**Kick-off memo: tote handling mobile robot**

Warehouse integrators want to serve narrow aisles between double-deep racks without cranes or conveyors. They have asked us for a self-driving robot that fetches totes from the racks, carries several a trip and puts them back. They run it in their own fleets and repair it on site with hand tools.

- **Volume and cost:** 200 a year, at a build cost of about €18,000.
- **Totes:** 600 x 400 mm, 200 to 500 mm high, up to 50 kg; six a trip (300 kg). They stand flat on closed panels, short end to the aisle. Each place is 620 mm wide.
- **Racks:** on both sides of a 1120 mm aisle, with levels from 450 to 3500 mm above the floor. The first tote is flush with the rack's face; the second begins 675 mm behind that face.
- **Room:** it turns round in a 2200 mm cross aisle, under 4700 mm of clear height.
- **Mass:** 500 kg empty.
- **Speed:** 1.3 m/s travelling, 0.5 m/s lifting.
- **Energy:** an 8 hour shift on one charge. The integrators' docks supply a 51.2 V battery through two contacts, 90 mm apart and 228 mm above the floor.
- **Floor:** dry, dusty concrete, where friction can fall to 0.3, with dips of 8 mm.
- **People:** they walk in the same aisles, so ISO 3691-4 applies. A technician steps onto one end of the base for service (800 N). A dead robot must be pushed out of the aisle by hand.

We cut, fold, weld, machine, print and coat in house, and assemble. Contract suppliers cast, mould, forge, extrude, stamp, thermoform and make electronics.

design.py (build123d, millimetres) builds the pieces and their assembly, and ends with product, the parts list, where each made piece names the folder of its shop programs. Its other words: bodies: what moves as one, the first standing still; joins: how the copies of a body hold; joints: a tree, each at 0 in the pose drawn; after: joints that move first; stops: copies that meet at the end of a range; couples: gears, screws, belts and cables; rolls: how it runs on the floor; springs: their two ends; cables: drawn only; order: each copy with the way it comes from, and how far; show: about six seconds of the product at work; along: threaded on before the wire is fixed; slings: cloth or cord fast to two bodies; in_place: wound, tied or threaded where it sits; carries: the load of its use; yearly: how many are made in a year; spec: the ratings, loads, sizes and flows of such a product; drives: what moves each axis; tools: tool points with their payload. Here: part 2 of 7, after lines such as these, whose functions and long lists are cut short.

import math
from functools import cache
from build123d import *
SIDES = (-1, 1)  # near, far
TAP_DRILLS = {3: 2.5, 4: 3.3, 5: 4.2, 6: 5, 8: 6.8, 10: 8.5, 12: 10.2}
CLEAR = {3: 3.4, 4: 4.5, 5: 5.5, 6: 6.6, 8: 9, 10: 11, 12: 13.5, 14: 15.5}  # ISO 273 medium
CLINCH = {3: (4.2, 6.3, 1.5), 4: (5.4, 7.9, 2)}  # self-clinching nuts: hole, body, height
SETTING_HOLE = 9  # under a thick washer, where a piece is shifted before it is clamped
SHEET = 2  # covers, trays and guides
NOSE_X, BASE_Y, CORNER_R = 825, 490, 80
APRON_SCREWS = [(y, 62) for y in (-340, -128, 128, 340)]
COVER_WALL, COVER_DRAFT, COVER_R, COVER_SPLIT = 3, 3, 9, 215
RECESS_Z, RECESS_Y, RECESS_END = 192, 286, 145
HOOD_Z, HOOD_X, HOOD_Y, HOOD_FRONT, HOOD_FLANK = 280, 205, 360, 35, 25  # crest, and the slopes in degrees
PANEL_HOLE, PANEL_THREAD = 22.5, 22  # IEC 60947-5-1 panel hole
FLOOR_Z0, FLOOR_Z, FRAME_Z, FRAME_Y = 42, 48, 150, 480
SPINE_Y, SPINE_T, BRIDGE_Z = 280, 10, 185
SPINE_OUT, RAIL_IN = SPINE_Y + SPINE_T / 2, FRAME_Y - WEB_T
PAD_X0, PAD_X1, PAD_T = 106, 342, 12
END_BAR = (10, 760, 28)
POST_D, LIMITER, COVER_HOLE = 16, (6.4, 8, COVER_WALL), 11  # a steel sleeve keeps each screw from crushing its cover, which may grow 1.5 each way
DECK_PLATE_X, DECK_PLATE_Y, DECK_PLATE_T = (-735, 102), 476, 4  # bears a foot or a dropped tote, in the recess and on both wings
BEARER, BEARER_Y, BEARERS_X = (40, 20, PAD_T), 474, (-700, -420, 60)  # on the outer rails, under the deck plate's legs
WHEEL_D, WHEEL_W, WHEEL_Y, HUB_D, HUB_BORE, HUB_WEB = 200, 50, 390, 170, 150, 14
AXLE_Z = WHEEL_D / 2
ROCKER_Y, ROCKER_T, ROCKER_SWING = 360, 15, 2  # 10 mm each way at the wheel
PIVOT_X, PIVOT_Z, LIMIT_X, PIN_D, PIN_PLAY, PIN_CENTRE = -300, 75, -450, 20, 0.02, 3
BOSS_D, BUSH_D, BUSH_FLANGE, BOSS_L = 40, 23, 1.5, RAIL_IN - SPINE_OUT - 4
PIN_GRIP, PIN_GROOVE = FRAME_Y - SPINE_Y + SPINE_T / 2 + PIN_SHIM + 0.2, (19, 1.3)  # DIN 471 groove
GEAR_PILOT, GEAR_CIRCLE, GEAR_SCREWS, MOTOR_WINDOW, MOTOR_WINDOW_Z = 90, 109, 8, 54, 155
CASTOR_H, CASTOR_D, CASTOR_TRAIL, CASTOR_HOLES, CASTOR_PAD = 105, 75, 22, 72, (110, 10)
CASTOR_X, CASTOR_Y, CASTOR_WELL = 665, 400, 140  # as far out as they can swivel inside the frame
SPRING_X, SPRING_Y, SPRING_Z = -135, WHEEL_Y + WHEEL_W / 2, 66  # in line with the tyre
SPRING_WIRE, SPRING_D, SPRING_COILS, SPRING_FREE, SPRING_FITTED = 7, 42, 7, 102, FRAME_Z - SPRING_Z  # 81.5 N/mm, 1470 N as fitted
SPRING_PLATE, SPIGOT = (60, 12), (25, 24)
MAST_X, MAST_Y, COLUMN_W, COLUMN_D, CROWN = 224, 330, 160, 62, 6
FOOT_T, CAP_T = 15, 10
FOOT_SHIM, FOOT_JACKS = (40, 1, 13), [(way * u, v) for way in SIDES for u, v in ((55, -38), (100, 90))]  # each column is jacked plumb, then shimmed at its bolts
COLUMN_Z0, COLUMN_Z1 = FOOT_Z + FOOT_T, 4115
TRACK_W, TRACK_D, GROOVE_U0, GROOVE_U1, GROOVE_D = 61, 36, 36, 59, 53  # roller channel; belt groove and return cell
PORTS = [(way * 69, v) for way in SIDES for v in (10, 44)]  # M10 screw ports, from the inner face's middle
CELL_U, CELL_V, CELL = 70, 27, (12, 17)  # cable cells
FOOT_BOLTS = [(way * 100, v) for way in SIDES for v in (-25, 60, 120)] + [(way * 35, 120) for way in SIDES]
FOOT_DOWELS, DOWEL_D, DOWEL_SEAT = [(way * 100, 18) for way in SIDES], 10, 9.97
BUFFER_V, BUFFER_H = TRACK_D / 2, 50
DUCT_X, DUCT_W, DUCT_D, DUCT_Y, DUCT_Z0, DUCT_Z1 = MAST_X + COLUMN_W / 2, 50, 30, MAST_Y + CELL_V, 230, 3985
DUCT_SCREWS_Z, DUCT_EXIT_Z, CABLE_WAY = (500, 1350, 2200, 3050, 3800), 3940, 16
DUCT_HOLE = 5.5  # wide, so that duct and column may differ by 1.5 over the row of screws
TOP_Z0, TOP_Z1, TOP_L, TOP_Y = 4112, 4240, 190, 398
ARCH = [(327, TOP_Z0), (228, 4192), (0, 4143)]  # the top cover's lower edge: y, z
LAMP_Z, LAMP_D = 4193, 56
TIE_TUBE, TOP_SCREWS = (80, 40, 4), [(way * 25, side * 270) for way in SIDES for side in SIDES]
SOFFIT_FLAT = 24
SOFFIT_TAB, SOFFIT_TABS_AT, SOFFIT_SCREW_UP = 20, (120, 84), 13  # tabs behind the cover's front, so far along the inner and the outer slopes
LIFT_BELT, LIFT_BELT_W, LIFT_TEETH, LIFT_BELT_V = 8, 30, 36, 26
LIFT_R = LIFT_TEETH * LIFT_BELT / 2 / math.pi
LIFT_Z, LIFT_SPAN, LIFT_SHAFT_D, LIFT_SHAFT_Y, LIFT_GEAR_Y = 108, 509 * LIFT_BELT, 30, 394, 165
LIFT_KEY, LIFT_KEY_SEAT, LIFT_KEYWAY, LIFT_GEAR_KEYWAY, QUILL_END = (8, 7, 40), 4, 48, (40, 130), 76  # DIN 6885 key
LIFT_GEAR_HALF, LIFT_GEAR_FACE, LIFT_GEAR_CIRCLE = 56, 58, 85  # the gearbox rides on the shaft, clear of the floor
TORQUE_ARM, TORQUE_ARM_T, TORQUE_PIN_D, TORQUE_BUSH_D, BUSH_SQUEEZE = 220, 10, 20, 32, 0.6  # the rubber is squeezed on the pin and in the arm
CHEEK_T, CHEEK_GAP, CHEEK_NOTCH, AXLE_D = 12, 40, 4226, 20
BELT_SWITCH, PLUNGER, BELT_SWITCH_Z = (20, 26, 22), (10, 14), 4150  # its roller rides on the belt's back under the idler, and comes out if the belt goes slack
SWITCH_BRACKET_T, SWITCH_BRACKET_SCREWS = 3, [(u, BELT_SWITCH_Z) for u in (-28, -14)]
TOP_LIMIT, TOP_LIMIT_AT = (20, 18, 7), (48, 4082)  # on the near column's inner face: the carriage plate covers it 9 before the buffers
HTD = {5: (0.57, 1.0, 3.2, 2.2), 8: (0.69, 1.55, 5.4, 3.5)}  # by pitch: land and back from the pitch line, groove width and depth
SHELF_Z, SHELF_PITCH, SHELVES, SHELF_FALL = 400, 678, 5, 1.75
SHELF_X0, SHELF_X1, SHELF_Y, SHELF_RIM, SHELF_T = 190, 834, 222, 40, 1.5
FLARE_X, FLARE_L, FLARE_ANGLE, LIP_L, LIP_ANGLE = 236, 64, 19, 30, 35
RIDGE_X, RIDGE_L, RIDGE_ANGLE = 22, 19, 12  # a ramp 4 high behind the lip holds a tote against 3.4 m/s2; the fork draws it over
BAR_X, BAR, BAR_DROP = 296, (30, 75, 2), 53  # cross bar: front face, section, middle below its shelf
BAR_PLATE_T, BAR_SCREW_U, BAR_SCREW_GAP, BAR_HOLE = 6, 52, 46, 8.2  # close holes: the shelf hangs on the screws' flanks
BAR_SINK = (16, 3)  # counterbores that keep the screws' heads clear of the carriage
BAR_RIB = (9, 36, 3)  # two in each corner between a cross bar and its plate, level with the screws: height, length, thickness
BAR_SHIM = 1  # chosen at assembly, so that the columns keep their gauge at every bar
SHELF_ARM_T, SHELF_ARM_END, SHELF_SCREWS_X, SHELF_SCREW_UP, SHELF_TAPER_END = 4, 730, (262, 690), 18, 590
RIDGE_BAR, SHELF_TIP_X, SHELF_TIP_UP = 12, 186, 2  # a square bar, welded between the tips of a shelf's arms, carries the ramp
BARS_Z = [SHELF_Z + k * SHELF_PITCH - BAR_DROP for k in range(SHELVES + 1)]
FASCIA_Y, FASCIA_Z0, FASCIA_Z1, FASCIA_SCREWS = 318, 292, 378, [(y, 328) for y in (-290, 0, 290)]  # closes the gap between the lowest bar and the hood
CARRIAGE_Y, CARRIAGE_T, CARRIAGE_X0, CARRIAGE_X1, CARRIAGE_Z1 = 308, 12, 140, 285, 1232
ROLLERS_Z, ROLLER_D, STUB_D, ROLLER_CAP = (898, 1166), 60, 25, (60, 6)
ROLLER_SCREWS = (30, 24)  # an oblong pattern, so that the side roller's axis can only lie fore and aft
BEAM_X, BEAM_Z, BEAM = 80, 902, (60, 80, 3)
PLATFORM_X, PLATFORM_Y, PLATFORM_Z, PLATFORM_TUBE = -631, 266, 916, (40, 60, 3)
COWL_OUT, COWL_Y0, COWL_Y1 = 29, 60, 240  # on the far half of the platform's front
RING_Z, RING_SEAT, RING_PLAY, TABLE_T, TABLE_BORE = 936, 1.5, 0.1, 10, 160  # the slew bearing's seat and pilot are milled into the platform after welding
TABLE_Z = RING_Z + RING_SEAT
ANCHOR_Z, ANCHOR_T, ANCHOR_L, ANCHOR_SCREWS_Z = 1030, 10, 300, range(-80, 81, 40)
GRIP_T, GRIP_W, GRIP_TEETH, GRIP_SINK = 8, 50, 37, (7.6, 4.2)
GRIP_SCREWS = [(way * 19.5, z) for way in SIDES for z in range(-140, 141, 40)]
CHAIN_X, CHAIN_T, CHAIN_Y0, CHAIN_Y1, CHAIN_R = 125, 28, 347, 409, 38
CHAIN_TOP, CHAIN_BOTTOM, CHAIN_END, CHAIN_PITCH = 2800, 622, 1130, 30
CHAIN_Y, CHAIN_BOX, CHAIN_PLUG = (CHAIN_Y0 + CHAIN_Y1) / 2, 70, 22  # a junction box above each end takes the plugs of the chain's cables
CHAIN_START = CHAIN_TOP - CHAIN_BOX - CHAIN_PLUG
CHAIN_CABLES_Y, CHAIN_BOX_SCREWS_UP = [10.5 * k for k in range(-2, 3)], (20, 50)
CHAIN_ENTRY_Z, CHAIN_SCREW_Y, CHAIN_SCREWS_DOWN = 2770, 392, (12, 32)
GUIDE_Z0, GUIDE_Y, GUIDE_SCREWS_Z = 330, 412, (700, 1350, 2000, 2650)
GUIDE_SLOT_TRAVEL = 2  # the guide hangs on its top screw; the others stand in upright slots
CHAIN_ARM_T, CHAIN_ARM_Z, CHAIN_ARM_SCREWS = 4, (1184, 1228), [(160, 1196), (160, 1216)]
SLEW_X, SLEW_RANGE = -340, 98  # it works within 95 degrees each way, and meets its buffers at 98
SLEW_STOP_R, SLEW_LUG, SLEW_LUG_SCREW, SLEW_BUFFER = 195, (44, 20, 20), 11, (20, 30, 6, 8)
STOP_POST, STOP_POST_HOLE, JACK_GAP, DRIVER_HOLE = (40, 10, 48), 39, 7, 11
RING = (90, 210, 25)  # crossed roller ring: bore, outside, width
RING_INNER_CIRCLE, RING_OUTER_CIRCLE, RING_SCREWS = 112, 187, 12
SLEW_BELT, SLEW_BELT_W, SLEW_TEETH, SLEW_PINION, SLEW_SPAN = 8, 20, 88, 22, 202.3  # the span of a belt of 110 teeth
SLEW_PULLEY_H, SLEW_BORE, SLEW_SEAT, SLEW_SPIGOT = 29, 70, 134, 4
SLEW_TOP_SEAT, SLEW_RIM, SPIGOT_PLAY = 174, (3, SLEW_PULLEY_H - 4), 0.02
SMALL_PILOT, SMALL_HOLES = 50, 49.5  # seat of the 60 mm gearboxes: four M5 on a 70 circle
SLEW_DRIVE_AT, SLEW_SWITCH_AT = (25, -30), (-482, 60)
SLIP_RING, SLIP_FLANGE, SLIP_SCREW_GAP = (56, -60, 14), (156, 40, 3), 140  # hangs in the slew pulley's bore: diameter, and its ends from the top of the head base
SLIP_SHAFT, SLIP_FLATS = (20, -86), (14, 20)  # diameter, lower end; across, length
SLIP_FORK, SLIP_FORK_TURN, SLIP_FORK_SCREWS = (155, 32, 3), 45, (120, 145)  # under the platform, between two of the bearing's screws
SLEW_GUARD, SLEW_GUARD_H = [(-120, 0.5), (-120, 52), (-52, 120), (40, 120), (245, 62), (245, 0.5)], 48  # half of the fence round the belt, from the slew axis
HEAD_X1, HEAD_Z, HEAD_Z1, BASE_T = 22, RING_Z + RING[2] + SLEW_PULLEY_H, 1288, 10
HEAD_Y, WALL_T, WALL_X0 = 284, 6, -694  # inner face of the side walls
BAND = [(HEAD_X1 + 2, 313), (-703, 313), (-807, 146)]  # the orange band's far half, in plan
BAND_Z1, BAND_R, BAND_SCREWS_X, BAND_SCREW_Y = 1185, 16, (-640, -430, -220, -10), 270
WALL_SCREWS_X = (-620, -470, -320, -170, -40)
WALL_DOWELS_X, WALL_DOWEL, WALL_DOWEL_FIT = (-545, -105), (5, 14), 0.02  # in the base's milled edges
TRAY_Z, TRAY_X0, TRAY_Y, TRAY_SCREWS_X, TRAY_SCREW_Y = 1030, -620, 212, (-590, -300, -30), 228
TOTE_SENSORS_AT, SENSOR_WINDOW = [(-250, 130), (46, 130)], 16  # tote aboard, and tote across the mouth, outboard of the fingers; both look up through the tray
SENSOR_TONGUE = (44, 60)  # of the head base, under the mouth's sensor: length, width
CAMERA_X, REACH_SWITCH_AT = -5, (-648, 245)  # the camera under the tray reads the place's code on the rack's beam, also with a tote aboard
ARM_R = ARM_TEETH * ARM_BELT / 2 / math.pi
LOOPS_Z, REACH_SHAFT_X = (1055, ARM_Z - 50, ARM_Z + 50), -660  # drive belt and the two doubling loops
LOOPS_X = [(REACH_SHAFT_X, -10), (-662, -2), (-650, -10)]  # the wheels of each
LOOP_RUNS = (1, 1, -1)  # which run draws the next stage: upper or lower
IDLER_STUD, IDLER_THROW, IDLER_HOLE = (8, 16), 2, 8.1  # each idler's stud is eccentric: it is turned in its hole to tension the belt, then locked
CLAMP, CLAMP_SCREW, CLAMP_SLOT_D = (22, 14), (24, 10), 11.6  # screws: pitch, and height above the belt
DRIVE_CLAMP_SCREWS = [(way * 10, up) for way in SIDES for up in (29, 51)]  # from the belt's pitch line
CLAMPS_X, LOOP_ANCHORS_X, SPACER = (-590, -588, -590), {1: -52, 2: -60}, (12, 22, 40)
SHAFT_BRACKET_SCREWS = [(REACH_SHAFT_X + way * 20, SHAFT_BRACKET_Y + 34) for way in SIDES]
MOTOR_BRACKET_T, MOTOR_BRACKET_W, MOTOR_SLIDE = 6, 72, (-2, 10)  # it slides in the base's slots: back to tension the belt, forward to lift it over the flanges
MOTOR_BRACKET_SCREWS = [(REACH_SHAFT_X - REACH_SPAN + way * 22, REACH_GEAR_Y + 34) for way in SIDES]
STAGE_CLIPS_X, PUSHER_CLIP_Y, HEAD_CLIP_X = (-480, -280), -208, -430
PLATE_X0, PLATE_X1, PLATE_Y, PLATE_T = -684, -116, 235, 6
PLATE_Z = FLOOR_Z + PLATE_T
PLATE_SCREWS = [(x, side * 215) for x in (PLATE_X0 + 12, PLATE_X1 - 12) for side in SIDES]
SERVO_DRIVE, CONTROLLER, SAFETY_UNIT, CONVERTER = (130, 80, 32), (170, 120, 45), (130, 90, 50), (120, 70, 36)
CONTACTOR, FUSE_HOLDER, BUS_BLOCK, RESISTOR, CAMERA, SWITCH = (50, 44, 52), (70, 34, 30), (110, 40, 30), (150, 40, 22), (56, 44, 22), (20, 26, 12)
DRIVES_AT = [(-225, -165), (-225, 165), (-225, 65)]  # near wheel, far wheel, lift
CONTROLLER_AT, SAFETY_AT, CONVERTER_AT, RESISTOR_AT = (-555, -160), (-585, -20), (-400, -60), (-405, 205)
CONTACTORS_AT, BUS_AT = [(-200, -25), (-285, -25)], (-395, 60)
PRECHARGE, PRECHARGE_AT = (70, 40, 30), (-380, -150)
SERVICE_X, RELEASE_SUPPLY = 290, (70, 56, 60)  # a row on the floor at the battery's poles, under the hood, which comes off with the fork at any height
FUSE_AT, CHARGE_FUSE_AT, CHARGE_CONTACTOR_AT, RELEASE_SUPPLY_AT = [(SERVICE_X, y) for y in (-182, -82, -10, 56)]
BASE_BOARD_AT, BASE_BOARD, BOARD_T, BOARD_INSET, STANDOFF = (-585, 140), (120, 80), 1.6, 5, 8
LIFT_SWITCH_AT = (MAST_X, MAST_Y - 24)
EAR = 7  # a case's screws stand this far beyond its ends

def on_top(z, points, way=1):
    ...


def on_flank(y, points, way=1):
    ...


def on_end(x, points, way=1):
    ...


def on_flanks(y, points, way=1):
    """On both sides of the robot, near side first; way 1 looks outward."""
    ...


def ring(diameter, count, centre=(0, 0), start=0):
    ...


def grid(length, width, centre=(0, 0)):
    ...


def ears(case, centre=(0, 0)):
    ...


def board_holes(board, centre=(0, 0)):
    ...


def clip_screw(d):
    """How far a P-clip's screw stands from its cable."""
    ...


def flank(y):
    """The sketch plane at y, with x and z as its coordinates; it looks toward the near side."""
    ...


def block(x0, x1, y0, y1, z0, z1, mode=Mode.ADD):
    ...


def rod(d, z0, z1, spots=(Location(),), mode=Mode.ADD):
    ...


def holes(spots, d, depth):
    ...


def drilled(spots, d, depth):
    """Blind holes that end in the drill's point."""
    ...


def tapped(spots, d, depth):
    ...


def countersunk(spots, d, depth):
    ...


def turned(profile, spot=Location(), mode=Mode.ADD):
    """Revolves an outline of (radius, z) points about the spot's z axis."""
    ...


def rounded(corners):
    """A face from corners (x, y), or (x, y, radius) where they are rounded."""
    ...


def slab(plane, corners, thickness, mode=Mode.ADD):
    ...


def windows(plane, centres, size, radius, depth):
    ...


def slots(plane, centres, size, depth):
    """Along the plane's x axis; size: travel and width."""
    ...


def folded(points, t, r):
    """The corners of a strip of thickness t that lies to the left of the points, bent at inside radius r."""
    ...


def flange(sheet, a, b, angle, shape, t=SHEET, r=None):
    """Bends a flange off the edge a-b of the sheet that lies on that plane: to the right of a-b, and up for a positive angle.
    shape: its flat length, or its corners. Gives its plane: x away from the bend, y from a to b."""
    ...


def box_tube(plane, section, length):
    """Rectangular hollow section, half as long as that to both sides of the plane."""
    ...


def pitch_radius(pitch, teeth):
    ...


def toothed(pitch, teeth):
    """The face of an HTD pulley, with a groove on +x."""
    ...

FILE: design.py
def make_mast_pad():
    """Built about the middle of a column's inner face; the near one lies the other way up."""
    with BuildPart() as pad:
        block(PAD_X0 - MAST_X, PAD_X1 - MAST_X, SPINE_Y - SPINE_T / 2 - MAST_Y, FRAME_Y - MAST_Y, -PAD_T / 2, PAD_T / 2)
        windows(Plane.XY, [(0, 24)], (COLUMN_W + 4, 88), 8, PAD_T)
        holes(on_top(PAD_T / 2, FOOT_BOLTS), 12, PAD_T)
        holes(on_top(PAD_T / 2, FOOT_DOWELS), DOWEL_SEAT, PAD_T)
    return pad.part


def make_castor_pad():
    length, t = CASTOR_PAD
    with BuildPart() as pad:
        block(-length / 2, length / 2, SPINE_OUT - CASTOR_Y, RAIL_IN - CASTOR_Y, -t / 2, t / 2)
        holes(on_top(t / 2, grid(CASTOR_HOLES, CASTOR_HOLES)), 8, t)
    return pad.part


def make_end_bar():
    t, length, high = END_BAR
    with BuildPart() as bar:
        block(NOSE_X - SHEET - t, NOSE_X - SHEET, -length / 2, length / 2, FLOOR_Z, FLOOR_Z + high)
        holes(on_end(NOSE_X - SHEET, APRON_SCREWS), 5, t)
    return bar.part


def post(top):
    with BuildPart() as bar:
        rod(POST_D, FLOOR_Z0, top - COVER_WALL)
        tapped(on_top(top - COVER_WALL, [(0, 0)]), 6, 12)
    return bar.part


def make_deck_post():
    return post(RECESS_Z - DECK_PLATE_T)


def make_deck_bearer():
    with BuildPart() as bearer:
        Box(*BEARER)
    return bearer.part


def make_hood_post():
    return post(HOOD_Z)


def make_electrics_plate():
    with BuildPart() as plate:
        with BuildSketch(Plane.XY.offset(FLOOR_Z)):
            with Locations(((PLATE_X0 + PLATE_X1) / 2, 0)):
                RectangleRounded(PLATE_X1 - PLATE_X0, 2 * PLATE_Y, 10)
        extrude(amount=PLATE_T)
        holes(on_top(PLATE_Z, PLATE_SCREWS), CLEAR[5], PLATE_T)
        holes(on_top(PLATE_Z, plate_ears()), 4, PLATE_T)
        holes(on_top(PLATE_Z, board_holes(BASE_BOARD, BASE_BOARD_AT)), 3, PLATE_T)
    return plate.part


def plate_ears():
    cases = [(SERVO_DRIVE, at) for at in DRIVES_AT] + [(CONTACTOR, at) for at in CONTACTORS_AT]
    cases += [(CONTROLLER, CONTROLLER_AT), (SAFETY_UNIT, SAFETY_AT), (CONVERTER, CONVERTER_AT), (RESISTOR, RESISTOR_AT), (BUS_BLOCK, BUS_AT), (PRECHARGE, PRECHARGE_AT)]
    return [point for case, at in cases for point in ears(case, at)]


def service_ears():
    return ears(FUSE_HOLDER, FUSE_AT) + ears(FUSE_HOLDER, CHARGE_FUSE_AT) + ears(CONTACTOR, CHARGE_CONTACTOR_AT) + ears(RELEASE_SUPPLY, RELEASE_SUPPLY_AT)


# Rockers and wheels
def make_rocker():
    face, nose, low = ROCKER_T / 2, LIMIT_X - 30, PIVOT_Z - 30
    play = 2 * (PIVOT_X - LIMIT_X) * math.tan(math.radians(ROCKER_SWING))
    with BuildPart() as rocker:
        with BuildSketch(flank(face)):
            add(rounded([(nose, low, 20), (-30, low), (-30, AXLE_Z + 50), (PIVOT_X, PIVOT_Z + 40, 100), (nose, PIVOT_Z + 28, 20)]))
            with Locations((0, AXLE_Z)):
                Circle(67)
                Circle(GEAR_PILOT / 2, mode=Mode.SUBTRACT)
            with Locations((PIVOT_X, PIVOT_Z)):
                Circle(BOSS_D / 2 + 0.15, mode=Mode.SUBTRACT)
            with Locations((LIMIT_X, PIVOT_Z)):
                RectangleRounded(PIN_D + 4, PIN_D + play, 5, mode=Mode.SUBTRACT)
        extrude(amount=ROCKER_T)
        holes(on_flank(face, ring(GEAR_CIRCLE, GEAR_SCREWS, (0, AXLE_Z), 22.5)), 6, ROCKER_T)
    return rocker.part


def make_rocker_boss():
    bore, out, half = BUSH_D / 2, BOSS_D / 2, BOSS_L / 2
    with BuildPart() as boss:
        turned([(bore + 0.5, -half), (out - 1, -half), (out, 1 - half), (out, half - 1), (out - 1, half), (bore + 0.5, half), (bore, half - 0.5), (bore, 0.5 - half)])
    return boss.part


def spring_plate(y0, y1):
    """The spring's axis is z."""
    width, t = SPRING_PLATE
    with BuildPart() as plate:
        block(-width / 2, width / 2, y0 - SPRING_Y, y1 - SPRING_Y, -t / 2, t / 2)
        holes(on_top(t / 2, [(0, 0)]), SPIGOT[0] + 0.3, t)
    return plate.part


def make_spring_seat():
    """Stands out from the rocker, ahead of the tyre."""
    return spring_plate(ROCKER_Y + ROCKER_T / 2, WHEEL_Y + WHEEL_W + 2)


def make_spring_bridge():
    """Lies across spine and outer rail."""
    return spring_plate(SPINE_Y - SPINE_T / 2, FRAME_Y)


def make_spring_spigot():
    r, length = SPIGOT[0] / 2, SPIGOT[1]
    with BuildPart() as spigot:
        turned([(0, 0), (r, 0), (r, length - 2), (r - 2, length), (0, length)])
    return spigot.part


def make_wheel_spring():
    return make_sleeve(SPRING_D - 2 * SPRING_WIRE, SPRING_D, SPRING_FITTED)


def make_rocker_pin():
    """The head's underside is z = 0."""
    r, (groove, wide) = PIN_D / 2 - PIN_PLAY, PIN_GROOVE
    end = -PIN_GRIP - wide - 4
    with BuildPart() as pin:
        turned([(0, 4), (13, 4), (13.5, 3.5), (13.5, 0), (r, 0), (r, -PIN_GRIP), (groove / 2, -PIN_GRIP), (groove / 2, -PIN_GRIP - wide), (r, -PIN_GRIP - wide), (r, end + 1), (r - 1, end),
                (PIN_CENTRE * math.tan(math.radians(30)), end), (0, end + PIN_CENTRE)])
    return pin.part


# Mast
@cache
def column_section():
    """About the middle of the inner face: open roller channel, open belt groove in front, closed return cell behind."""
    half = COLUMN_W / 2
    with BuildSketch() as section:
        with BuildLine():
            Polyline((-half, COLUMN_D - CROWN), (-half, 0), (half, 0), (half, COLUMN_D - CROWN))
            ThreePointArc((half, COLUMN_D - CROWN), (0, COLUMN_D), (-half, COLUMN_D - CROWN))
        make_face()
        fillet(section.vertices().group_by(Axis.Y)[-1], 12)
        fillet(section.vertices().group_by(Axis.Y)[0], 6)
        RectangleRounded(TRACK_W, 2 * TRACK_D, 2, mode=Mode.SUBTRACT)
        groove, wide = (GROOVE_U0 + GROOVE_U1) / 2, GROOVE_U1 - GROOVE_U0
        with Locations((-groove, 0)):
            RectangleRounded(wide, 2 * GROOVE_D, 1, mode=Mode.SUBTRACT)
        with Locations((groove, (GROOVE_D + 8) / 2)):
            RectangleRounded(wide, GROOVE_D - 8, 2, mode=Mode.SUBTRACT)
        with Locations((0, TRACK_D + 13)):
            RectangleRounded(TRACK_W + 3, 16, 3, mode=Mode.SUBTRACT)
        with Locations((-CELL_U, CELL_V), (CELL_U, CELL_V)):
            RectangleRounded(*CELL, 1, mode=Mode.SUBTRACT)
        with Locations(*PORTS):
            Circle(TAP_DRILLS[10] / 2, mode=Mode.SUBTRACT)
        fillet([v for v in section.vertices() if abs(v.Y) < 1e-6 and abs(v.X) < GROOVE_U1 + 1], 2)
    return section.sketch


@cache
def column():
    with BuildPart() as bar:
        extrude(Plane.XY.offset(COLUMN_Z0) * column_section(), COLUMN_Z1 - COLUMN_Z0, dir=(0, 0, 1))
        holes(on_top(COLUMN_Z1, PORTS) + on_top(COLUMN_Z0, PORTS, -1), 10, 30)
        holes(on_flank(0, [(BAR_SCREW_U, z + way * BAR_SCREW_GAP / 2) for z in BARS_Z for way in SIDES], -1), 8, 9)
    return bar.part


def make_near_column():
    with BuildPart() as bar:
        add(mirror(column(), Plane.XZ, mode=Mode.PRIVATE))
        holes(on_flank(0, [(TOP_LIMIT_AT[0], TOP_LIMIT_AT[1] + up) for up, _ in ears(TOP_LIMIT)]), 4, 9)
    return bar.part


def make_far_column():
    half = COLUMN_W / 2
    with BuildPart() as bar:
        add(column())
        holes(on_end(half, [(CELL_V, z) for z in DUCT_SCREWS_Z]) + on_end(-half, [(CELL_V, z) for z in GUIDE_SCREWS_Z], -1), 4, 5)
        holes(on_end(half, [(CELL_V, DUCT_EXIT_Z)]) + on_end(-half, [(CELL_V, CHAIN_ENTRY_Z)], -1), CABLE_WAY, 5)  # cable ways
    return bar.part


def column_end_holes(t):
    """What foot and cap share: port screws, belt slots, cable ways and the buffer's thread."""
    holes(on_top(t / 2, PORTS), CLEAR[10], t)
    windows(Plane.XY, [(way * LIFT_R, LIFT_BELT_V) for way in SIDES], (18, LIFT_BELT_W + 8), 4, t)
    holes(on_top(t / 2, [(way * CELL_U, CELL_V) for way in SIDES]), CABLE_WAY, t)
    holes(on_top(t / 2, [(0, BUFFER_V)]), 8, t)


def make_column_foot():
    with BuildPart() as foot:
        with BuildSketch(Plane.XY.offset(-FOOT_T / 2)):
            with Locations((0, 45)):
                RectangleRounded(PAD_X1 - PAD_X0, 190, 10)
        extrude(amount=FOOT_T)
        column_end_holes(FOOT_T)
        holes(on_top(FOOT_T / 2, FOOT_BOLTS), CLEAR[12], FOOT_T)
        holes(on_top(FOOT_T / 2, FOOT_DOWELS), DOWEL_D + 0.03, FOOT_T)
        holes(on_top(FOOT_T / 2, FOOT_JACKS), 8, FOOT_T)
        holes(on_top(FOOT_T / 2, ears(SWITCH, (0, LIFT_SWITCH_AT[1] - MAST_Y))), 4, FOOT_T)
    return foot.part


def make_column_cap():
    with BuildPart() as cap:
        with BuildSketch(Plane.XY.offset(-CAP_T / 2)):
            with Locations((0, LIFT_BELT_V + 2)):
                RectangleRounded(COLUMN_W + 14, 72, 5)
        extrude(amount=CAP_T)
        column_end_holes(CAP_T)
    return cap.part


def make_cheek():
    """Holds one end of an idler axle in a slot; a screw through its bridge draws the axle up."""
    top, axle, face = TOP_Z1 - SHEET, LIFT_Z + LIFT_SPAN, CHEEK_T / 2
    with BuildPart() as cheek:
        slab(flank(face), [(-34, COLUMN_Z1 + CAP_T), (34, COLUMN_Z1 + CAP_T), (46, top - 46), (46, top), (10, top), (10, CHEEK_NOTCH), (-10, CHEEK_NOTCH), (-10, top), (-46, top), (-46, top - 46)], CHEEK_T)
        with BuildSketch(flank(face)):
            with Locations((0, axle - 3)):
                SlotCenterToCenter(16, AXLE_D + 0.4, rotation=90)
        extrude(amount=CHEEK_T, mode=Mode.SUBTRACT)
        holes(on_top(CHEEK_NOTCH, [(0, 0)]), CLEAR[6], CHEEK_NOTCH - axle)
        holes(on_flank(face, SWITCH_BRACKET_SCREWS), 4, CHEEK_T)
    return cheek.part


def belt_switch_seat():
    """From the column's middle, toward the nose."""
    return -LIFT_R - HTD[LIFT_BELT][1] - PLUNGER[1] - BELT_SWITCH[2]


def make_switch_bracket():
    """Reaches from the inner cheek round the belt's loaded run; the origin lies between the two runs. The near one lies the other way up."""
    t, high, seat, cheek = SWITCH_BRACKET_T, BELT_SWITCH[1], belt_switch_seat(), -CHEEK_GAP / 2 - CHEEK_T
    with BuildPart() as bracket:
        slab(Plane.XY.offset(-high / 2), folded([(seat - t, BELT_SWITCH[0] / 2 + 2 * EAR), (seat - t, cheek - t), (SWITCH_BRACKET_SCREWS[1][0] + EAR, cheek - t)], t, t), high)
        holes(on_end(seat, ears(BELT_SWITCH)), 4, t)
        holes(on_flank(cheek, [(u, 0) for u, _ in SWITCH_BRACKET_SCREWS]), CLEAR[4], t)
    return bracket.part


def make_tie_tube():
    w, h, wall = TIE_TUBE
    with BuildPart() as tube:
        box_tube(Plane.XZ, TIE_TUBE, 2 * (MAST_Y + LIFT_BELT_V - CHEEK_GAP / 2 - CHEEK_T))
        holes(on_top(h / 2, TOP_SCREWS) + on_top(-h / 2, [(x, math.copysign(ARCH[1][0], y)) for x, y in TOP_SCREWS], -1), 4, wall)
    return tube.part


def make_top_cover():
    x, y, bend = TOP_L / 2 - 2 * SHEET, TOP_Y - 2 * SHEET, TOP_Z1 - 2 * SHEET
    lid = Plane.XY.offset(TOP_Z1 - SHEET)
    arch = [(TOP_Y, TOP_Z0), ARCH[0], (*ARCH[1], 40), (*ARCH[2], 40)]
    edge = [(-v, z, *r) for v, z, *r in arch] + arch[-2::-1]
    with BuildPart() as cover:
        slab(lid, [(-x, -y), (x, -y), (x, y), (-x, y)], SHEET)
        for way in SIDES:
            run = y - SHEET
            flange(lid, (way * x, -way * run), (way * x, way * run), -90, [(0, 0), (SHEET, 0), (SHEET, run - TOP_Y), *[(bend - z, run + v, *r) for v, z, *r in edge], (SHEET, run + TOP_Y), (SHEET, 2 * run), (0, 2 * run)])
            run, wide = x - SHEET, SHEET * 2 - 0.5
            flange(lid, (way * run, way * y), (-way * run, way * y), -90, [(0, 0), (SHEET, 0), (SHEET, -wide), (bend - TOP_Z0, -wide), (bend - TOP_Z0, 2 * run + wide), (SHEET, 2 * run + wide), (SHEET, 2 * run), (0, 2 * run)])
        holes(on_top(TOP_Z1, TOP_SCREWS), CLEAR[4], SHEET)
        holes(on_end(-TOP_L / 2, [(0, LAMP_Z)], -1), PANEL_HOLE, SHEET)
        holes(on_end(-TOP_L / 2, soffit_tab_screws(), -1), CLEAR[4], SHEET)
    return cover.part


def soffit_line():
    """The far half of the soffit's underside, from the middle outward: y, z."""
    seat = TOP_Z1 - SHEET - TIE_TUBE[1] - SHEET
    return [(0, ARCH[2][1] + 1), (ARCH[1][0] - SOFFIT_FLAT / 2, seat), (ARCH[1][0] + SOFFIT_FLAT / 2, seat), (ARCH[0][0] - 10, TOP_Z0 + 16)]


def soffit_tabs():
    """A plane on the soffit's underside at each tab; its y axis looks toward the nose."""
    line, planes = soffit_line(), []
    for side in SIDES:
        for (start, stop), along in zip((line[:2], line[2:]), SOFFIT_TABS_AT):
            a, b = (Vector(0, side * y, z) for y, z in (start, stop))
            way = (b - a).normalized()
            planes.append(Plane(a + way * along, x_dir=way * side, z_dir=Vector(1, 0, 0).cross(way * side)))
    return planes


def soffit_tab_screws():
    return [(point.Y, point.Z) for tab in soffit_tabs() for point in [tab.from_local_coords((0, 0, SOFFIT_SCREW_UP))]]


def make_soffit():
    """Closes the top cover from below, along its arches."""
    line, half, bend, w = soffit_line(), TOP_L / 2 - SHEET - 1, TOP_L / 2 - 3 * SHEET, SOFFIT_TAB / 2
    with BuildPart() as soffit:
        slab(Plane.YZ.offset(-half), folded([(-y, z) for y, z in line[:0:-1]] + line, SHEET, SHEET), 2 * half)
        for tab in soffit_tabs():
            notch = [(w, bend), (w, bend - SHEET), (w + SHEET, bend - SHEET), (w + SHEET, half)]
            slab(tab, notch + [(-u, v) for u, v in notch[::-1]], SHEET, Mode.SUBTRACT)
            flange(tab, (w, bend), (-w, bend), 90, SOFFIT_SCREW_UP + 3)
        holes(on_top(line[1][1], [(x, math.copysign(ARCH[1][0], y)) for x, y in TOP_SCREWS], -1), CLEAR[4], SHEET)
        holes(on_end(SHEET - TOP_L / 2, soffit_tab_screws(), -1), CLINCH[4][0], SHEET)
    return soffit.part


@cache
def duct_section():
    """A closed hollow, with a groove along its inner side."""
    with BuildSketch() as section:
        with Locations((DUCT_W / 2, 0)):
            RectangleRounded(DUCT_W, DUCT_D, 3)
            RectangleRounded(DUCT_W - 6, DUCT_D - 5, 1, mode=Mode.SUBTRACT)
        with Locations((DUCT_W / 2 - 3, -DUCT_D / 2)):
            Rectangle(6, 2, mode=Mode.SUBTRACT)
    return section.sketch


def make_duct():
    with BuildPart() as duct:
        extrude(Plane.XY.offset(DUCT_Z0) * duct_section(), DUCT_Z1 - DUCT_Z0, dir=(0, 0, 1))
        holes(on_end(0, [(0, z) for z in DUCT_SCREWS_Z], -1), DUCT_HOLE, 4)
        holes(on_end(DUCT_W, [(0, z) for z in DUCT_SCREWS_Z]), 9, 4)  # ways for the screws
        holes(on_end(0, [(0, DUCT_EXIT_Z)], -1), CABLE_WAY + 4, 4)
    return duct.part


def chain_screws(end):
    return [(CHAIN_SCREW_Y, end - down) for down in CHAIN_SCREWS_DOWN]


def box_screws(end):
    return [(CHAIN_SCREW_Y, end + CHAIN_PLUG + up) for up in CHAIN_BOX_SCREWS_UP]


def make_chain_guide():
    back, inner, tab = MAST_X - COLUMN_W / 2, CHAIN_Y1 - 36, MAST_Y + CELL_V - 9
    edge = [(y, z + up) for z in GUIDE_SCREWS_Z for y, up in ((inner, -15), (tab, -15), (tab, 15), (inner, 15))]
    sheet, bend = Plane.YZ.offset(back - SHEET), GUIDE_Y - SHEET
    with BuildPart() as guide:
        slab(sheet, [(bend, CHAIN_TOP), (bend, GUIDE_Z0), (inner, GUIDE_Z0), *edge, (inner, CHAIN_TOP)], SHEET)
        flange(sheet, (bend, GUIDE_Z0), (bend, CHAIN_TOP), -90, CHAIN_T)
        holes(on_end(back, [(MAST_Y + CELL_V, GUIDE_SCREWS_Z[-1])]), CLEAR[4], SHEET)
        slots(Plane.ZY.offset(-back), [(z, MAST_Y + CELL_V) for z in GUIDE_SCREWS_Z[:-1]], (GUIDE_SLOT_TRAVEL, CLEAR[4]), SHEET)
        holes(on_end(back, chain_screws(CHAIN_START) + box_screws(CHAIN_START)), CLINCH[4][0], SHEET)
    return guide.part


def make_lift_shaft():
    wide, high, _ = LIFT_KEY
    floor = LIFT_SHAFT_D / 2 - LIFT_KEY_SEAT
    with BuildPart() as shaft:
        rod(LIFT_SHAFT_D, -LIFT_SHAFT_Y, LIFT_SHAFT_Y, on_flank(0, [(0, 0)]))
        chamfer(shaft.edges().filter_by(GeomType.CIRCLE), 1)
        with BuildSketch(Plane.XY.offset(floor)):  # keyways to DIN 6885; the outer ones are open, so that their keys go in last
            with Locations(*[(0, side * LIFT_SHAFT_Y) for side in SIDES]):
                SlotOverall(2 * LIFT_KEYWAY, wide, rotation=90)
            with Locations((0, sum(LIFT_GEAR_KEYWAY) / 2)):
                SlotOverall(LIFT_GEAR_KEYWAY[1] - LIFT_GEAR_KEYWAY[0], wide, rotation=90)
        extrude(amount=high, mode=Mode.SUBTRACT)
    return shaft.part


def make_torque_arm():
    """Keeps the lift's gearbox from turning, and leaves it free to follow the shaft; the shaft's axis is z."""
    t = TORQUE_ARM_T
    with BuildPart() as arm:
        with BuildSketch():
            Circle(LIFT_GEAR_HALF)
            with Locations((TORQUE_ARM, 0)):
                Circle(TORQUE_BUSH_D / 2 + 12)
            make_hull()
        extrude(amount=t)
        holes(on_top(t, [(0, 0)]), 56, t)
        holes(on_top(t, ring(LIFT_GEAR_CIRCLE, 4, start=45)), CLEAR[8], t)
        holes(on_top(t, [(TORQUE_ARM, 0)]), TORQUE_BUSH_D, t)
    return arm.part


def make_torque_pin():
    """Runs inward from the spine's outer face."""
    r, length = TORQUE_PIN_D / 2, SPINE_OUT - LIFT_GEAR_Y - LIFT_GEAR_FACE
    with BuildPart() as pin:
        turned([(0, 0), (r, 0), (r, length - 1), (r - 1, length), (0, length)])
    return pin.part


def make_idler_axle():
    r, half = AXLE_D / 2 - 0.01, CHEEK_GAP / 2 + CHEEK_T + 2
    with BuildPart() as axle:
        turned([(0, -half), (r - 1, -half), (r, 1 - half), (r, half - 1), (r - 1, half), (0, half)])
        holes(on_flank(r, [(0, way * (CHEEK_GAP + CHEEK_T) / 2) for way in SIDES]), 6, AXLE_D)
    return axle.part

# Shelves
def make_cross_bar():
    with BuildPart() as bar:
        box_tube(Plane.XZ, BAR, 2 * (MAST_Y - BAR_SHIM - BAR_PLATE_T))
    return bar.part


def make_bottom_bar():
    with BuildPart() as bar:
        add(make_cross_bar())
        holes(on_end(-BAR[0] / 2, [(y, z - BARS_Z[0]) for y, z in FASCIA_SCREWS], -1), 4, BAR[2])
    return bar.part


def make_fascia():
    with BuildPart() as fascia:
        slab(Plane.YZ.offset(BAR_X - SHEET), [(-FASCIA_Y, FASCIA_Z0, 4), (FASCIA_Y, FASCIA_Z0, 4), (FASCIA_Y, FASCIA_Z1, 4), (-FASCIA_Y, FASCIA_Z1, 4)], SHEET)
        holes(on_end(BAR_X, FASCIA_SCREWS), CLEAR[4], SHEET)
    return fascia.part


def bar_screws(z=0):
    return [(MAST_X + BAR_SCREW_U, z + way * BAR_SCREW_GAP / 2) for way in SIDES]


def make_bar_plate():
    """As it stands on the far column. The near ones lie the other way up."""
    x0, x1, half = MAST_X + BAR_SCREW_U - 18, BAR_X + BAR[0] + 4, BAR[1] / 2 + 4
    with BuildPart() as plate:
        slab(flank(BAR_PLATE_T / 2), [(x0, -half, 8), (x1, -half, 3), (x1, half, 3), (x0, half, 8)], BAR_PLATE_T)
        holes(on_flank(BAR_PLATE_T / 2, bar_screws()), BAR_HOLE, BAR_PLATE_T)
        holes(on_flank(-BAR_PLATE_T / 2, bar_screws(), -1), *BAR_SINK)
        holes(on_flank(BAR_PLATE_T / 2, [(BAR_X + BAR[0] / 2, 0)]), 7, BAR_PLATE_T)  # vents the welded tube
    return plate.part


def make_bar_rib():
    """The origin is the corner between the bar's front and the far plate. The near ones lie the other way up."""
    high, length, t = BAR_RIB
    with BuildPart() as rib:
        slab(Plane.XY.offset(-t / 2), [(0, 0), (-high, 0), (-t, -length, 2), (0, -length)], t)
    return rib.part


def make_bar_shim():
    with BuildPart() as shim:
        with BuildSketch(flank(BAR_SHIM / 2)):
            RectangleRounded(36, BAR[1] + 8, 8)
        extrude(amount=BAR_SHIM)
        holes(on_flank(BAR_SHIM / 2, [(0, way * BAR_SCREW_GAP / 2) for way in SIDES]), CLEAR[8], BAR_SHIM)
    return shim.part


def tray_level(x, up=0):
    """The point that lies so far above a tray's floor, from the height of its cross bar's middle."""
    return x, BAR_DROP + up - (x - SHELF_X0) * math.tan(math.radians(SHELF_FALL))


def shelf_screws():
    fall = math.radians(SHELF_FALL)
    return [(SHELF_X0 + (x - SHELF_X0) * math.cos(fall) + SHELF_SCREW_UP * math.sin(fall), BAR_DROP - (x - SHELF_X0) * math.sin(fall) + SHELF_SCREW_UP * math.cos(fall)) for x in SHELF_SCREWS_X]


def make_shelf_arm():
    """Its tip runs on under the tray's flared guide to the ridge bar."""
    front, back, top = FLARE_X + 10, BAR_X + BAR[0], BAR[1] / 2
    with BuildPart() as arm:
        slab(flank(SHELF_ARM_T / 2), [(SHELF_TIP_X, top, 2), (back, top), (back, -10), (back + 20, -10), (*tray_level(SHELF_TAPER_END), 60), (*tray_level(SHELF_ARM_END), 4),
                                      (*tray_level(SHELF_ARM_END, SHELF_RIM - 4), 4), (*tray_level(front, SHELF_RIM - 4), 4),
                                      (*tray_level(front, SHELF_TIP_UP), 4), (*tray_level(SHELF_TIP_X, SHELF_TIP_UP), 4)], SHELF_ARM_T)
        holes(on_flank(SHELF_ARM_T / 2, shelf_screws()), 4, SHELF_ARM_T)
    return arm.part


def make_ridge_bar():
    with BuildPart() as bar:
        block(0, RIDGE_BAR, -SHELF_Y, SHELF_Y, -RIDGE_BAR, 0)
    return bar.part


def make_shelf_tray():
    """The origin lies in the plane of the floor's top, under the ridge. The rims end in flared guides."""
    t, floor = SHELF_T, Plane.XY.offset(-SHELF_T)
    x0, x1, y, rim = FLARE_X - SHELF_X0, SHELF_X1 - SHELF_X0 - 2 * SHELF_T, SHELF_Y - 2 * SHELF_T, SHELF_RIM - SHELF_T
    with BuildPart() as tray:
        slab(floor, [(RIDGE_X, t - y), (x0 + 2 * t, t - y), (x0 + 2 * t, 2 * t - y), (x0 + 4 * t, 2 * t - y), (x0 + 4 * t, -y), (x1, -y), (x1, y), (x0 + 4 * t, y), (x0 + 4 * t, y - 2 * t), (x0 + 2 * t, y - 2 * t), (x0 + 2 * t, y - t), (RIDGE_X, y - t)], t)
        ramp = flange(floor, (RIDGE_X, y - t), (RIDGE_X, t - y), RIDGE_ANGLE, RIDGE_L, t)
        flange(ramp, (RIDGE_L, 0), (RIDGE_L, 2 * (y - t)), -RIDGE_ANGLE - LIP_ANGLE, LIP_L, t)
        flange(floor, (x1, t - y), (x1, y - t), 90, rim, t)
        run = x1 - t - x0 - 4 * t
        guide = [(0, 0), (FLARE_L, 0, 3), (FLARE_L, rim - 2 * t, 3), (0, rim - 2 * t)]
        wall = flange(floor, (x0 + 4 * t, -y), (x1 - t, -y), 90, [(0, 0), (2 * t, 0), (2 * t, -4 * t), (rim, -4 * t), (rim, run), (0, run)], t)
        flange(wall, (2 * t, -4 * t), (rim, -4 * t), -FLARE_ANGLE, guide, t)
        wall = flange(floor, (x1 - t, y), (x0 + 4 * t, y), 90, [(0, 0), (rim, 0), (rim, run + 4 * t), (2 * t, run + 4 * t), (2 * t, run), (0, run)], t)
        flange(wall, (rim, run + 4 * t), (2 * t, run + 4 * t), -FLARE_ANGLE, guide, t)
        holes(on_flanks(SHELF_Y, [(x - SHELF_X0, SHELF_SCREW_UP) for x in SHELF_SCREWS_X]), CLEAR[4], t)
    return tray.part


# Carriage
def anchor_bolts():
    return [(MAST_X - LIFT_R - HTD[LIFT_BELT][1] - ANCHOR_T / 2, ANCHOR_Z + z) for z in ANCHOR_SCREWS_Z]


def roller_screws():
    return [point for z in ROLLERS_Z for point in grid(*ROLLER_SCREWS, (MAST_X, z))]


def make_carriage_plate():
    face, low = CARRIAGE_T / 2, ROLLERS_Z[0] - 38
    with BuildPart() as plate:
        slab(flank(face), [(BEAM_X - 2, BEAM_Z - 2), (CARRIAGE_X0 + 10, BEAM_Z - 2, 10), (MAST_X - 30, low, 10), (MAST_X + 30, low, 10), (CARRIAGE_X1, BEAM_Z, 10), (CARRIAGE_X1, CARRIAGE_Z1, 8),
                           (CARRIAGE_X0, CARRIAGE_Z1, 4), (CARRIAGE_X0, 1100, 20), (BEAM_X - 2, 1015, 10)], CARRIAGE_T)
        holes(on_flank(face, [(MAST_X, z) for z in ROLLERS_Z]), STUB_D, CARRIAGE_T)
        holes(on_flank(face, roller_screws()), CLEAR[5], CARRIAGE_T)
        holes(on_flank(face, CHAIN_ARM_SCREWS), 5, CARRIAGE_T)
        holes(on_flank(face, anchor_bolts()), SETTING_HOLE, CARRIAGE_T)  # the carriage is levelled on these
        holes(on_flank(face, [(BEAM_X + BEAM[0] / 2, BEAM_Z + BEAM[1] / 2)]), 14, CARRIAGE_T)  # vents the welded beam
    return plate.part


def make_belt_anchor():
    """Reaches into the column's groove, behind the belt's back; the origin lies on the belt's middle line.
    Unscrewed, it slides up past the carriage plate and comes out of the groove with the belt's ends."""
    root, tip, half = CARRIAGE_Y + CARRIAGE_T - MAST_Y - LIFT_BELT_V, GRIP_W / 2, ANCHOR_L / 2
    with BuildPart() as anchor:
        slab(Plane.YZ.offset(-ANCHOR_T), [(root, -half), (tip, -half, 4), (tip, half, 4), (root, half)], ANCHOR_T)
        holes(on_end(0, GRIP_SCREWS), CLEAR[4], ANCHOR_T)
        holes(on_end(-ANCHOR_T, GRIP_SCREWS, -1), *GRIP_SINK)
        tapped(on_flank(root, [(-ANCHOR_T / 2, z) for z in ANCHOR_SCREWS_Z], -1), 6, 13)
    return anchor.part


def make_belt_grip():
    """Takes eighteen HTD 8M teeth of each end of the belt; its lands are x = 0."""
    _, _, groove, depth = HTD[LIFT_BELT]
    with BuildPart() as grip:
        block(0, GRIP_T, -GRIP_W / 2, GRIP_W / 2, -ANCHOR_L / 2, ANCHOR_L / 2)
        slots(Plane.YZ, [(0, (k - (GRIP_TEETH - 1) / 2) * LIFT_BELT) for k in range(GRIP_TEETH)], (LIFT_BELT_W, groove), depth)
        holes(on_end(GRIP_T, GRIP_SCREWS), 4, GRIP_T)
    return grip.part


def make_carriage_beam():
    with BuildPart() as beam:
        box_tube(Plane.XZ, BEAM, 2 * CARRIAGE_Y)
    return beam.part


def make_platform_side():
    """Mitred in front; the outer side is +y."""
    w, length = PLATFORM_TUBE[0], BEAM_X - PLATFORM_X
    with BuildPart() as tube:
        box_tube(Plane.YZ.offset(length / 2), PLATFORM_TUBE, length)
        split(bisect_by=Plane((w / 2, 0, 0), z_dir=(1, 1, 0)), keep=Keep.TOP)
    return tube.part


def make_platform_front():
    w = PLATFORM_TUBE[0]
    with BuildPart() as tube:
        box_tube(Plane.XZ, PLATFORM_TUBE, 2 * PLATFORM_Y)
        for side in SIDES:
            split(bisect_by=Plane((0, side * (PLATFORM_Y - w / 2), 0), z_dir=(1, side, 0)), keep=Keep.BOTTOM)
        holes(on_top(-PLATFORM_TUBE[1] / 2, [(0, 0)], -1), 7, PLATFORM_TUBE[2])  # vents the welded frame
    return tube.part


def make_platform_cowl():
    x = PLATFORM_X - COWL_OUT
    with BuildPart() as cowl:
        slab(Plane.XY.offset(PLATFORM_Z), folded([(PLATFORM_X, COWL_Y1), (x, COWL_Y1), (x, COWL_Y0), (PLATFORM_X, COWL_Y0)], SHEET, SHEET), PLATFORM_TUBE[1])
    return cowl.part


def make_platform_plate():
    x0, y, gear = PLATFORM_X + PLATFORM_TUBE[0], PLATFORM_Y - PLATFORM_TUBE[0], (SLEW_X + SLEW_SPAN, 0)
    top = Plane.XY.offset(TABLE_Z)
    with BuildPart() as plate:
        block(x0, BEAM_X, -y, y, TABLE_Z - TABLE_T, TABLE_Z)
        windows(top, [(-535, 0)], (70, 380), 20, TABLE_T)
        windows(top, [(-135, side * 155) for side in SIDES], (170, 90), 20, TABLE_T)
        windows(top, [(SLEW_X - 30, side * 170) for side in SIDES], (120, 70), 20, TABLE_T)
        windows(top, [(20, 135)], (70, 130), 20, TABLE_T)
        holes(on_top(TABLE_Z, [(SLEW_X, 0)]), TABLE_BORE, TABLE_T)
        holes(on_top(TABLE_Z, [(SLEW_X, 0)]), RING[1] + RING_PLAY, RING_SEAT)
        holes(on_top(TABLE_Z, ring(RING_OUTER_CIRCLE, RING_SCREWS, (SLEW_X, 0))), 8, TABLE_T)
        slots(top, [gear], (4, SMALL_PILOT + 0.4), TABLE_T)  # the gearbox slides to tension the belt
        holes(on_top(TABLE_Z, slew_gear_screws()), SETTING_HOLE, TABLE_T)
        holes(on_top(TABLE_Z, slip_fork_screws()), 4, TABLE_T)
        holes(on_top(TABLE_Z, [(SLEW_DRIVE_AT[0], SLEW_DRIVE_AT[1] + v) for v, _ in ears(SERVO_DRIVE)] + [(SLEW_SWITCH_AT[0], SLEW_SWITCH_AT[1] + v) for v, _ in ears(SWITCH)]), 4, TABLE_T)
    return plate.part


def slip_ring_screws(centre=(0, 0)):
    return ring(SLIP_SCREW_GAP, 2, centre, 90)


def slip_fork_screws():
    return [ring(2 * r, 1, (SLEW_X, 0), SLIP_FORK_TURN)[0] for r in SLIP_FORK_SCREWS]


def make_slip_ring_fork():
    """Keeps the slip ring's shaft from turning, by its flats, and leaves it free to float; the slew axis is z."""
    (length, width, t), jaw, past = SLIP_FORK, SLIP_FLATS[0] / 2 + 0.1, SLIP_SHAFT[0] / 2 + 3
    half = [(length, width / 2, 5), (-past, width / 2, 2), (-past, jaw, 2), (past, jaw, 2)]
    with BuildPart() as fork:
        slab(Plane.XY.offset(-t), half + [(x, -y, r) for x, y, r in half[::-1]], t)
        holes(on_top(0, [(r, 0) for r in SLIP_FORK_SCREWS]), CLEAR[4], t)
    return fork.part


def make_slew_guard():
    """The near one lies the other way up."""
    with BuildPart() as guard:
        slab(Plane.XY.offset(-SLEW_GUARD_H / 2), folded(SLEW_GUARD, SHEET, SHEET), SLEW_GUARD_H)
    return guard.part


def make_stop_post():
    """Two carry the slew's buffers; the third, under the platform, takes the jack screw of its belt."""
    width, t, high = STOP_POST
    with BuildPart() as bar:
        block(-width / 2, width / 2, -t / 2, t / 2, 0, high)
        holes(on_flank(t / 2, [(0, STOP_POST_HOLE)]), 6, t)
    return bar.part


def make_slew_lug():
    """Hangs under the head base, from z = 0."""
    length, width, high = SLEW_LUG
    with BuildPart() as lug:
        block(-length / 2, length / 2, -width / 2, width / 2, -high, 0)
        holes(on_top(0, ring(2 * SLEW_LUG_SCREW, 2)), 8, high)
    return lug.part


def make_roller_cap():
    d, t = ROLLER_CAP
    with BuildPart() as cap:
        turned([(CLEAR[8] / 2, 0), (d / 2, 0), (d / 2, t - 1), (d / 2 - 1, t), (CLEAR[8] / 2, t)])
        countersunk(on_top(t, grid(*ROLLER_SCREWS)), 5, t)
    return cap.part


def make_chain_arm():
    """Carries the moving end of the cable chain, and its junction box."""
    x, t, (z0, z1) = CHAIN_X - 2 * CHAIN_R + CHAIN_T / 2 + 3, CHAIN_ARM_T, CHAIN_ARM_Z
    with BuildPart() as arm:
        slab(Plane.XY.offset(z0), folded([(x, CHAIN_Y1), (x, CARRIAGE_Y - t), (CHAIN_ARM_SCREWS[0][0] + 12, CARRIAGE_Y - t)], t, t), z1 - z0)
        block(x, x + t, CHAIN_Y0, CHAIN_Y1, CHAIN_END - 44, z0)
        holes(on_flank(CARRIAGE_Y, CHAIN_ARM_SCREWS), CLEAR[5], t)
        holes(on_end(x + t, chain_screws(CHAIN_END) + box_screws(CHAIN_END)), 4, t)
    return arm.part


def make_slew_pulley():
    """Sits on the bearing's inner ring at z = 0 and carries the head; a spigot centres each."""
    tips, bore, spigot, seat, top = pitch_radius(SLEW_BELT, SLEW_TEETH) - HTD[SLEW_BELT][0], SLEW_BORE / 2, RING[0] / 2 - SPIGOT_PLAY, SLEW_SEAT / 2, SLEW_PULLEY_H
    low, high = SLEW_RIM
    with BuildPart() as pulley:
        turned([(bore + 1, -SLEW_SPIGOT), (spigot - 1, -SLEW_SPIGOT), (spigot, 1 - SLEW_SPIGOT), (spigot, 0), (seat, 0), (seat, low), (tips, low), (tips, high), (SLEW_TOP_SEAT / 2, high), (SLEW_TOP_SEAT / 2, top), (spigot, top),
                (spigot, top + SLEW_SPIGOT - 1), (spigot - 1, top + SLEW_SPIGOT), (bore + 1, top + SLEW_SPIGOT), (bore, top + SLEW_SPIGOT - 1), (bore, 1 - SLEW_SPIGOT)])
        extrude(Plane.XY.offset(-top) * toothed(SLEW_BELT, SLEW_TEETH), 3 * top, mode=Mode.INTERSECT)
        holes(on_top(top, ring(RING_INNER_CIRCLE, RING_SCREWS)), CLEAR[8], top)
    return pulley.part


# Head
def slew_gear_screws():
    return grid(SMALL_HOLES, SMALL_HOLES, (SLEW_X + SLEW_SPAN, 0))


def lug_screws():
    return ring(2 * SLEW_LUG_SCREW, 2, (SLEW_X - SLEW_STOP_R, 0))


def tote_sensor_ears():
    return [(x, y + v) for x, y in TOTE_SENSORS_AT for v, _ in ears(SWITCH)]


def wall_dowels():
    return [(x, HEAD_Z + BASE_T / 2) for x in WALL_DOWELS_X]


def make_head_base():
    """Closed at the rear, where it is the lid of the slew belt's fence. Its long edges are milled square and parallel for the walls."""
    top, x0 = HEAD_Z + BASE_T, BAND[2][0] + 14
    plan, tip = Plane.XY.offset(HEAD_Z), HEAD_X1 + SENSOR_TONGUE[0]
    y0, y1 = (TOTE_SENSORS_AT[1][1] + side * SENSOR_TONGUE[1] / 2 for side in SIDES)
    tongue = [(HEAD_X1, y0, 6), (tip, y0, 6), (tip, y1, 6), (HEAD_X1, y1, 6)]
    with BuildPart() as base:
        slab(plan, [(HEAD_X1, -HEAD_Y), *tongue, (HEAD_X1, HEAD_Y), (WALL_X0, HEAD_Y), (x0, 130, 10), (x0, -130, 10), (WALL_X0, -HEAD_Y)], BASE_T)
        windows(plan, [(-540, side * 110) for side in SIDES], (160, 150), 25, 2 * BASE_T)
        holes(on_top(top, [(SLEW_X, 0)]), RING[0] + 0.2, BASE_T)
        holes(on_top(top, ring(RING_INNER_CIRCLE, RING_SCREWS, (SLEW_X, 0))), 8, BASE_T)
        small = [(x, side * y) for xs, y in ((TRAY_SCREWS_X, TRAY_SCREW_Y), (BAND_SCREWS_X, BAND_SCREW_Y)) for x in xs for side in SIDES]
        holes(on_top(top, small + [(CAMERA_X, v) for v, _ in ears(CAMERA)] + ears(SWITCH, REACH_SWITCH_AT) + tote_sensor_ears() + [(HEAD_CLIP_X, clip_screw(8))]), 4, BASE_T)
        holes(on_top(top, SHAFT_BRACKET_SCREWS), 6, BASE_T)
        holes(on_top(top, slip_ring_screws((SLEW_X, 0))), 4, BASE_T)
        slots(plan, [(x + sum(MOTOR_SLIDE) / 2, y) for x, y in MOTOR_BRACKET_SCREWS], (MOTOR_SLIDE[1] - MOTOR_SLIDE[0], SETTING_HOLE), BASE_T)
        holes(on_top(top, lug_screws()), CLEAR[8], BASE_T)
        holes(on_top(top, slew_gear_screws()), DRIVER_HOLE, BASE_T)  # with the head at 0, a driver reaches the slew gearbox's screws
        drilled(on_flanks(HEAD_Y, wall_dowels()), WALL_DOWEL[0] - WALL_DOWEL_FIT, WALL_DOWEL[1] - 3)
        tapped(on_flanks(HEAD_Y, [(x, HEAD_Z + BASE_T / 2) for x in WALL_SCREWS_X]), 5, 12)
    return base.part


def clamp_screws(x, loop, run, ways=SIDES):
    """The two screws of a clamp on a loop's upper (1) or lower (-1) run."""
    return [(x + way * CLAMP_SCREW[0], LOOPS_Z[loop] + run * (ARM_R + CLAMP_SCREW[1])) for way in ways]


def drive_clamp_screws():
    return [(CLAMPS_X[0] + x, LOOPS_Z[0] + ARM_R + up) for x, up in DRIVE_CLAMP_SCREWS]


def idlers(loop):
    return [(x, LOOPS_Z[loop]) for x in LOOPS_X[loop][loop == 0:]]


def idler_studs(loop):
    return [(x, z + IDLER_THROW) for x, z in idlers(loop)]


def anchor_screws(loop):
    """An anchor takes its clamp's middle and front holes, so that its spacer stands clear of the drive clamp's stroke."""
    return clamp_screws(LOOP_ANCHORS_X[loop], loop, -LOOP_RUNS[loop], (0, 1))


def spacer_x(loop):
    return LOOP_ANCHORS_X[loop] + CLAMP_SCREW[0] / 2
